**Hand-over after the visit to the power unit builder**

The customer builds small hydraulic power units. Each directional valve has only a flat underside and no pipe threads. They need a subplate: a block that takes the valve on top and the four pipes (P, T, A, B) in its sides, so that a fitter can change a valve without opening a pipe.

**Must fit**
- Valve face to ISO 4401-03-02, flat within 0.01 mm, Ra 0.8 at most. The valve brings its own O-rings (9.25 x 1.78) and locating pin. Its M5 screws reach up to 14 mm into the plate and are tightened to 5.6 N m.
- Half-inch pipe adapters. They stock taper and parallel ones and will take either. Pipes may arrive from any side.
- A flat tank lid with two M6 tapped holes, 76.2 mm apart in both directions. Nothing may stand above the valve face, because solenoids and cables pass over it.

**Targets**
- Space on the lid: 100 x 100 mm, 45 mm high.
- Mass: 2.2 kg at most, as the lids are thin and shake.
- Mineral oil at 300 bar, proof pressure 450 bar.
- 35 litres a minute, with no more than 6 bar lost in any one passage.
- 20 million pressure cycles; the valves switch all day.
- Indoors, in oil mist, with some months on a shelf first.

**Business**
- 2,000 a year, in batches of one or two hundred.
- Making cost under 30 euros.
- We make it ourselves. We are a machining shop for manifold blocks, with no foundry, and we cannot cut taper threads.

**Design reasoning**

All sizes are in millimetres.

## What the oil and the valve ask of the block

The brief says 300 bar. I size for 345 bar, which leaves 15% for pressure peaks. Three loads follow.

- **Lifting the valve.** An O-ring of 9.25 x 1.78 is about 12.8 across outside, so it lifts with 129 mm² x 34.5 MPa = 4.4 kN. Three passages under pressure give 13.3 kN. Each M5 screw at 5.6 N m pulls about 5.6 / (0.2 x 0.005) = 5.6 kN, or 22 kN for four. At 345 bar the joint stays shut by this estimate. At the 450 bar proof three passages lift 17.4 kN, most of it on the two screws beside P, and friction alters their pull, so a shut joint is not shown there: the load on each screw has to be worked out before release. All four at once would lift 23.2 kN and open it.
- **Pushing out an adapter.** A seal 21.54 across carries 364 mm² x 34.5 MPa = 12.6 kN.
- **Splitting the iron** between a passage and its neighbour, or between a port and a valve screw. I set 3 as the least wall at these places.

## Getting four passages out of a small diamond of holes

**1. One port in each side.** The standard puts the four oil holes in a tight diamond. Two ports in one side would need seats 34 across, side by side. The oil holes are at most 20.8 apart in either direction, so two drillings square to one side can never line up with both ports. That layout needs slanted drillings, or cross drillings with plugs that cost money and can leak. With one port a side, each gallery is drilled through its own port, straight to its oil hole, and there are no plugs.

**2. All galleries at half height, 19.05 below the face.** The alternative is to put P and T on one level and A and B on another, which separates them further. A 34 seat leaves almost no room to shift in a block 38.1 high. At 44 high the two levels could stand 9.2 apart, but that adds 88.9 x 88.9 x 5.9 = 46.6 cm³, about 0.34 kg, and uses up the whole 2.2 kg. One level it is, and the walls have to be won by choosing the bores.

**3. Oil holes of 6.3, galleries of 8.5.** Each gallery runs 3.2 past the axis of its oil hole, whose radius is 3.15, so the hole opens into the full bore. The nearest gallery ends are then 1.25 apart one way and 2.95 the other, which leaves 3.2 of iron. The standard allows oil holes up to 7.5. Those would need an overrun of 3.75 and would cut the wall to 2.5. Galleries of 10 would cut it to 2.3. I accept faster oil to keep the wall.

At 35 litres a minute the oil runs at 583 cm³/s / 31.2 mm² = 18.7 m/s in the oil hole and 10.3 m/s in the gallery. One velocity head in the oil hole is 0.5 x 870 x 18.7² = 1.5 bar. I expect two to three heads for each passage, so 3 to 4.6 bar.

## Block size: between the screw heads and the mass limit

**4. 88.9 square, 38.1 high.** The lid's holes are 76.2 apart and the counterbores are 11 across, so anything under 87.2 breaks out at the sides. Using the full 100 would add 80 cm³, or 0.58 kg, and reach 2.4 kg. At 88.9 a wall of 0.85 stays outside each counterbore. It is thin, but it holds no oil. In height, the 34 seat fits on the side face with 1.65 of flat to spare above and below, inside the 0.4 edge chamfers.

**5. Sunk mounting heads.** The two M6 screws sit at opposite corners in counterbores 7 deep. Their heads are 6 high, so they stay 1 below the valve face. The through holes are 7.1. The counterbore's chamfer is only 0.25, which leaves a land of 0.2 beside the edge chamfer.

## Threads and seals

**6. Parallel G 1/2 ports.** The customer takes either thread and we cannot cut the taper one, so the ports are G 1/2 for ISO 1179 studs. The drill is 19 across and 23 deep. The tap's tip goes to 20, which gives 14 of full thread and leaves room for chips. With half the thread's length counted as iron, the 12.6 kN on an adapter shears it at 12,600 / (3.14 x 19 x 7) = 30 MPa.

**7. The seal bears on the side face itself.** A fine milling pass in the same set-up as the thread makes the face square to it, and a spot face is saved. The mouth is chamfered to 21.2 only, because a bonded washer's lip is 21.54 inside and must be carried all round.

**8. Valve threads M5, tapped 19 deep for 16 of full thread.** The screws reach 14. The drilling goes to 22. The nearest port drilling is 3.7 away.

**9. Nearly sharp mouths in the valve face.** Oil, screw and pin holes get a 0.1 deburr. A large chamfer at an oil hole would take away face that the O-ring needs. The pin hole is 4 across and 6 deep. The uneven screw spacing, 31.0 on the A side and 32.5 on the B side, together with the pin, lets the valve on one way only.

## Iron, and why from bar

**10. Ductile iron 65-45-12.** The thinnest wall for its bore lies between a port drilling (radius 9.5) and a valve screw thread, 3.7 away. Treated as a ring of outer radius 13.2, it sees 34.5 x (13.2² + 9.5²) / (13.2² - 9.5²) = 109 MPa. The iron yields at about 310 MPa. Aluminium would ease the mass limit, but it has no fatigue limit to rest on over 20 million cycles. Steel is strong enough, but its long chips are slow to clear from deep crossing holes, which works against the cost aim.

**11. Sawn from continuously cast bar.** The finished plate keeps about 86% of its box (1.86 kg / 7.2 = 258 of 301 cm³), and every face is machined anyway. A shaped casting would save little metal, and we would have to buy it in.

**12. Oiled black oxide.** It is too thin to alter threads or the flat face, and I expect it to be enough for indoor use and months on a shelf.

## Making it

1. Saw a slice with 1.5 to 3 of stock on each face.
2. Mill six faces square, and chamfer the edges 0.4 and the upright corners 0.8.
3. In each side: fine-mill the face, drill and tap the port, then drill the gallery through it. From here on, grip the sides in soft jaws only.
4. From the top: drill the oil holes into the galleries at reduced feed, as the drill breaks into a curved wall. Drill and tap the screw holes, and drill the pin hole, in the same set-up.
5. Drill and counterbore the mounting holes.
6. Deburr the crossings through the oil holes.
7. Stamp each port's letter, 6 high and 24 to the right of its axis, clear of the seal.
8. Grind the valve face.
9. Brush, flush and inspect the passages, then blacken and oil.
10. Proof-test with oil, one passage at a time, and cap the ports.

**Bought for the installation:** two M6 x 40 socket head screws, four G 1/2 adapters with soft seals or self-centring bonded washers, and the valve with its screws, O-rings and pin.

## Fitting it

1. Screw the plate to the lid.
2. Fit the adapters, flush the pipes and connect them by their letters.
3. Wipe the face and check the O-rings.
4. Lower the valve with its pin in the hole.
5. Tighten its four screws crosswise to 5.6 N m.
6. Raise the pressure slowly and watch the joints.

## Check against the brief

| Target | Verdict |
|---|---|
| Valve face pattern, M5 screws reaching 14 | Met: standard positions, 16 of full thread |
| Flat within 0.01, Ra 0.8 | To be tested: measure after grinding |
| Half-inch adapters | Met with the parallel ones: G 1/2, 14 of full thread; the taper ones must not be used |
| Lid holes 76.2 apart | Met: 88.9 - 2 x 6.35 = 76.2 both ways |
| Nothing above the face | Met: heads 1 below |
| 100 x 100 x 45 | Met: 88.9 x 88.9 x 38.1 |
| 2.2 kg | Met: 1.86 kg |
| 300 bar, proof 450 bar | To be tested: 142 MPa calculated at proof, against 310; the valve joint at proof is not shown |
| 6 bar loss at 35 litres a minute | To be tested: 3 to 4.6 bar estimated |
| 20 million cycles | To be tested: stress at the crossings is not calculated, and must be before release, as must that at the thread notches |
| Oil mist and shelf life | To be tested |
| Under 30 euros at 2,000 a year | Not costed; served by bar stock, iron, no plugs and no spot faces; machine time, bar and finish have still to be priced |

**Weak spots that remain**
- The 0.85 wall beside each counterbore can be dented.
- The side faces are sealing faces, so a scratch near a port can leak.
- The washer's lip has only 0.17 of land between it and the mouth chamfer, so a bonded washer must be centred as its adapter is tightened. A plain one can shift 0.29 on the thread and leak, so it must be a self-centring one. Open: ask the customer which seals the stocked adapters have.
- The oil holes are smaller than the 7.5 that the standard allows, which costs pressure.

design.py (build123d, millimetres) builds the pieces and their assembly, and ends with product, the parts list, where each made piece names the folder of its shop programs. Its other words: order: each copy with the way it comes from, and how far; stands: false if it is held, hung or bolted down; mounted: what a wall, door or bench holds; part_of: the larger machine; yearly: how many are made in a year; spec: the ratings, loads, sizes and flows of such a product.

FILE: design.py
"""NG6 (D03) subplate, BSP version: joins the face of a directional valve to four pipe ports, one in each side."""
from math import radians, tan

from build123d import *


# Block
SIDE = 88.9
HEIGHT = 38.1
CORNER_CHAMFER = 0.8
EDGE_CHAMFER = 0.4
DEBURR = 0.1  # mouths in the valve face stay nearly sharp under the valve's O-rings
DRILL_ANGLE = 140  # point of every blind hole

# Valve face to ISO 4401-03-02: x runs from side A to B, y from side T to P
DATUM_FROM_A, DATUM_FROM_T = 24.5, 28.1
ISO_OIL = {"P": (21.5, 25.9), "T": (21.5, 5.1), "A": (12.7, 15.5), "B": (30.2, 15.5)}
ISO_SCREWS = [(0, 0), (40.5, -0.75), (40.5, 31.75), (0, 31)]
ISO_PIN = (33, 31.75)
OIL_D = 6.3
SCREW_D, SCREW_PITCH = 5, 0.8  # M5, the standard's screw, which goes with BSP ports
SCREW_DEPTH = 19  # to the tap's tip, for 16 of full thread
SCREW_CORE_D, SCREW_CORE_DEPTH = 4.2, 22
PIN_D = 4
PIN_DEPTH = 6

# Ports G 1/2 (ISO 228-1) for ISO 1179 studs: each seals on the flat side, fine-milled square to its thread
PORT_D, PORT_PITCH = 20.955, 25.4 / 14  # parallel, as the shop cuts no taper thread
PORT_MOUTH_D = 21.2  # inside a bonded washer's 21.54 lip
PORT_Z = HEIGHT / 2
PORT_DEPTH = 20  # to the tap's tip, for 14 of full thread
PORT_CORE_D, PORT_CORE_DEPTH = 19, 23
GALLERY_D = 8.5  # leaves over 3 of iron between the passages
GALLERY_OVERRUN = 3.2  # past the axis of its oil hole, so that the hole opens into the full bore
OUTWARD = {"P": (0, -1, 0), "T": (0, 1, 0), "A": (-1, 0, 0), "B": (1, 0, 0)}
LETTER_HEIGHT, LETTER_OFFSET = 6, 24  # each port's letter is hand-stamped to its right, clear of the seal; not modelled

# Mounting holes for M6 socket head screws (ISO 4762); 1/4 inch ones fit too
MOUNT_INSET = 6.35
MOUNT_D = 7.1
COUNTERBORE_D, COUNTERBORE_DEPTH = 11, 7
COUNTERBORE_CHAMFER = 0.25  # leaves a land beside the rim's chamfer

WORKING_BAR = 345


def on_face(x, y):
    """A place of the standard's pattern on top of the block."""
    return Vector(DATUM_FROM_A + x - SIDE / 2, SIDE / 2 - DATUM_FROM_T - y, HEIGHT)


OIL_HOLES = {name: on_face(*place) for name, place in ISO_OIL.items()}
SCREW_HOLES = [on_face(*place) for place in ISO_SCREWS]
PIN_HOLE = on_face(*ISO_PIN)
MOUNT_OFFSET = SIDE / 2 - MOUNT_INSET
MOUNT_HOLES = [Vector(-MOUNT_OFFSET, MOUNT_OFFSET, HEIGHT), Vector(MOUNT_OFFSET, -MOUNT_OFFSET, HEIGHT)]


def port(name):
    """The plane of a port's mouth, in line with its oil hole, and the depth of its gallery."""
    outward = Vector(OUTWARD[name])
    elbow = Vector(OIL_HOLES[name].X, OIL_HOLES[name].Y, PORT_Z)
    reach = SIDE / 2 - elbow.dot(outward)
    return Plane(elbow + outward * reach, z_dir=outward), reach + GALLERY_OVERRUN


def point_length(d):
    return d / 2 / tan(radians(DRILL_ANGLE / 2))


def blind_hole(d, depth):
    """A drilled hole with its point, at the current locations."""
    Hole(d / 2, depth)
    with Locations((0, 0, -depth)):
        Cone(0, d / 2, point_length(d), align=(Align.CENTER, Align.CENTER, Align.MAX), mode=Mode.SUBTRACT)


def make_subplate():
    with BuildPart() as subplate:
        with BuildSketch() as outline:
            Rectangle(SIDE, SIDE)
            chamfer(outline.vertices(), CORNER_CHAMFER)
        extrude(amount=HEIGHT)
        chamfer(subplate.edges().filter_by(Plane.XY), EDGE_CHAMFER)

        # Four separate passages: port, gallery, oil hole
        for name in OIL_HOLES:
            mouth, gallery_depth = port(name)
            with Locations(mouth):
                CounterSinkHole(PORT_D / 2, PORT_MOUTH_D / 2, PORT_DEPTH, 90)
                blind_hole(PORT_CORE_D, PORT_CORE_DEPTH)
                blind_hole(GALLERY_D, gallery_depth)
        with Locations(*OIL_HOLES.values()):
            CounterSinkHole(OIL_D / 2, OIL_D / 2 + DEBURR, HEIGHT - PORT_Z, 90)

        # The valve's screws and locating pin
        with Locations(*SCREW_HOLES):
            CounterSinkHole(SCREW_D / 2, SCREW_D / 2 + DEBURR, SCREW_DEPTH, 90)
            blind_hole(SCREW_CORE_D, SCREW_CORE_DEPTH)
        with Locations(PIN_HOLE):
            CounterSinkHole(PIN_D / 2, PIN_D / 2 + DEBURR, PIN_DEPTH, 90)
            blind_hole(PIN_D, PIN_DEPTH)

        # Mounting holes
        with Locations(*MOUNT_HOLES):
            CounterSinkHole(COUNTERBORE_D / 2, COUNTERBORE_D / 2 + COUNTERBORE_CHAMFER, COUNTERBORE_DEPTH, 90)
        with Locations(*[Plane((hole.X, hole.Y, 0), z_dir=(0, 0, -1)) for hole in MOUNT_HOLES]):
            CounterSinkHole(MOUNT_D / 2, MOUNT_D / 2 + EDGE_CHAMFER, HEIGHT, 90)  # chamfer underneath
    return subplate.part


if __name__ == "__main__":
    subplate = make_subplate()
    assembly = Compound(children=[
        Location((0, 0, 0)) * subplate,  # Subplate-1
    ])

product = {
    "name": "NG6 (D03) subplate with G 1/2 side ports and M5 valve screws",
    "yearly": 2000,
    # The finish is oiled black oxide on ductile iron 65-45-12
    "pieces": {"Subplate": {"folder": "subplate", "material": "ductile iron", "finish": "blackened steel"}},
    "order": [{"put": ["Subplate-1"]}],
    "stands": False,
    "mounted": ["Subplate-1"],  # by two screws that the fitter puts into the machine
    "part_of": "hydraulic power unit",
    "spec": {
        "size": [SIDE, SIDE, HEIGHT],
        "grams": 1860,
        "mates": [["Subplate-1", "G1/2"], ["Subplate-1", "M5"]],
        "loads": [{"in": "Subplate-1", "bar": WORKING_BAR}],
        "flows": [
            {"of": "mineral oil", "bar": WORKING_BAR, "bore": 6, "in": port(name)[0].offset(-2).origin, "out": hole - (0, 0, 2)}
            for name, hole in OIL_HOLES.items()
        ],
    },
}
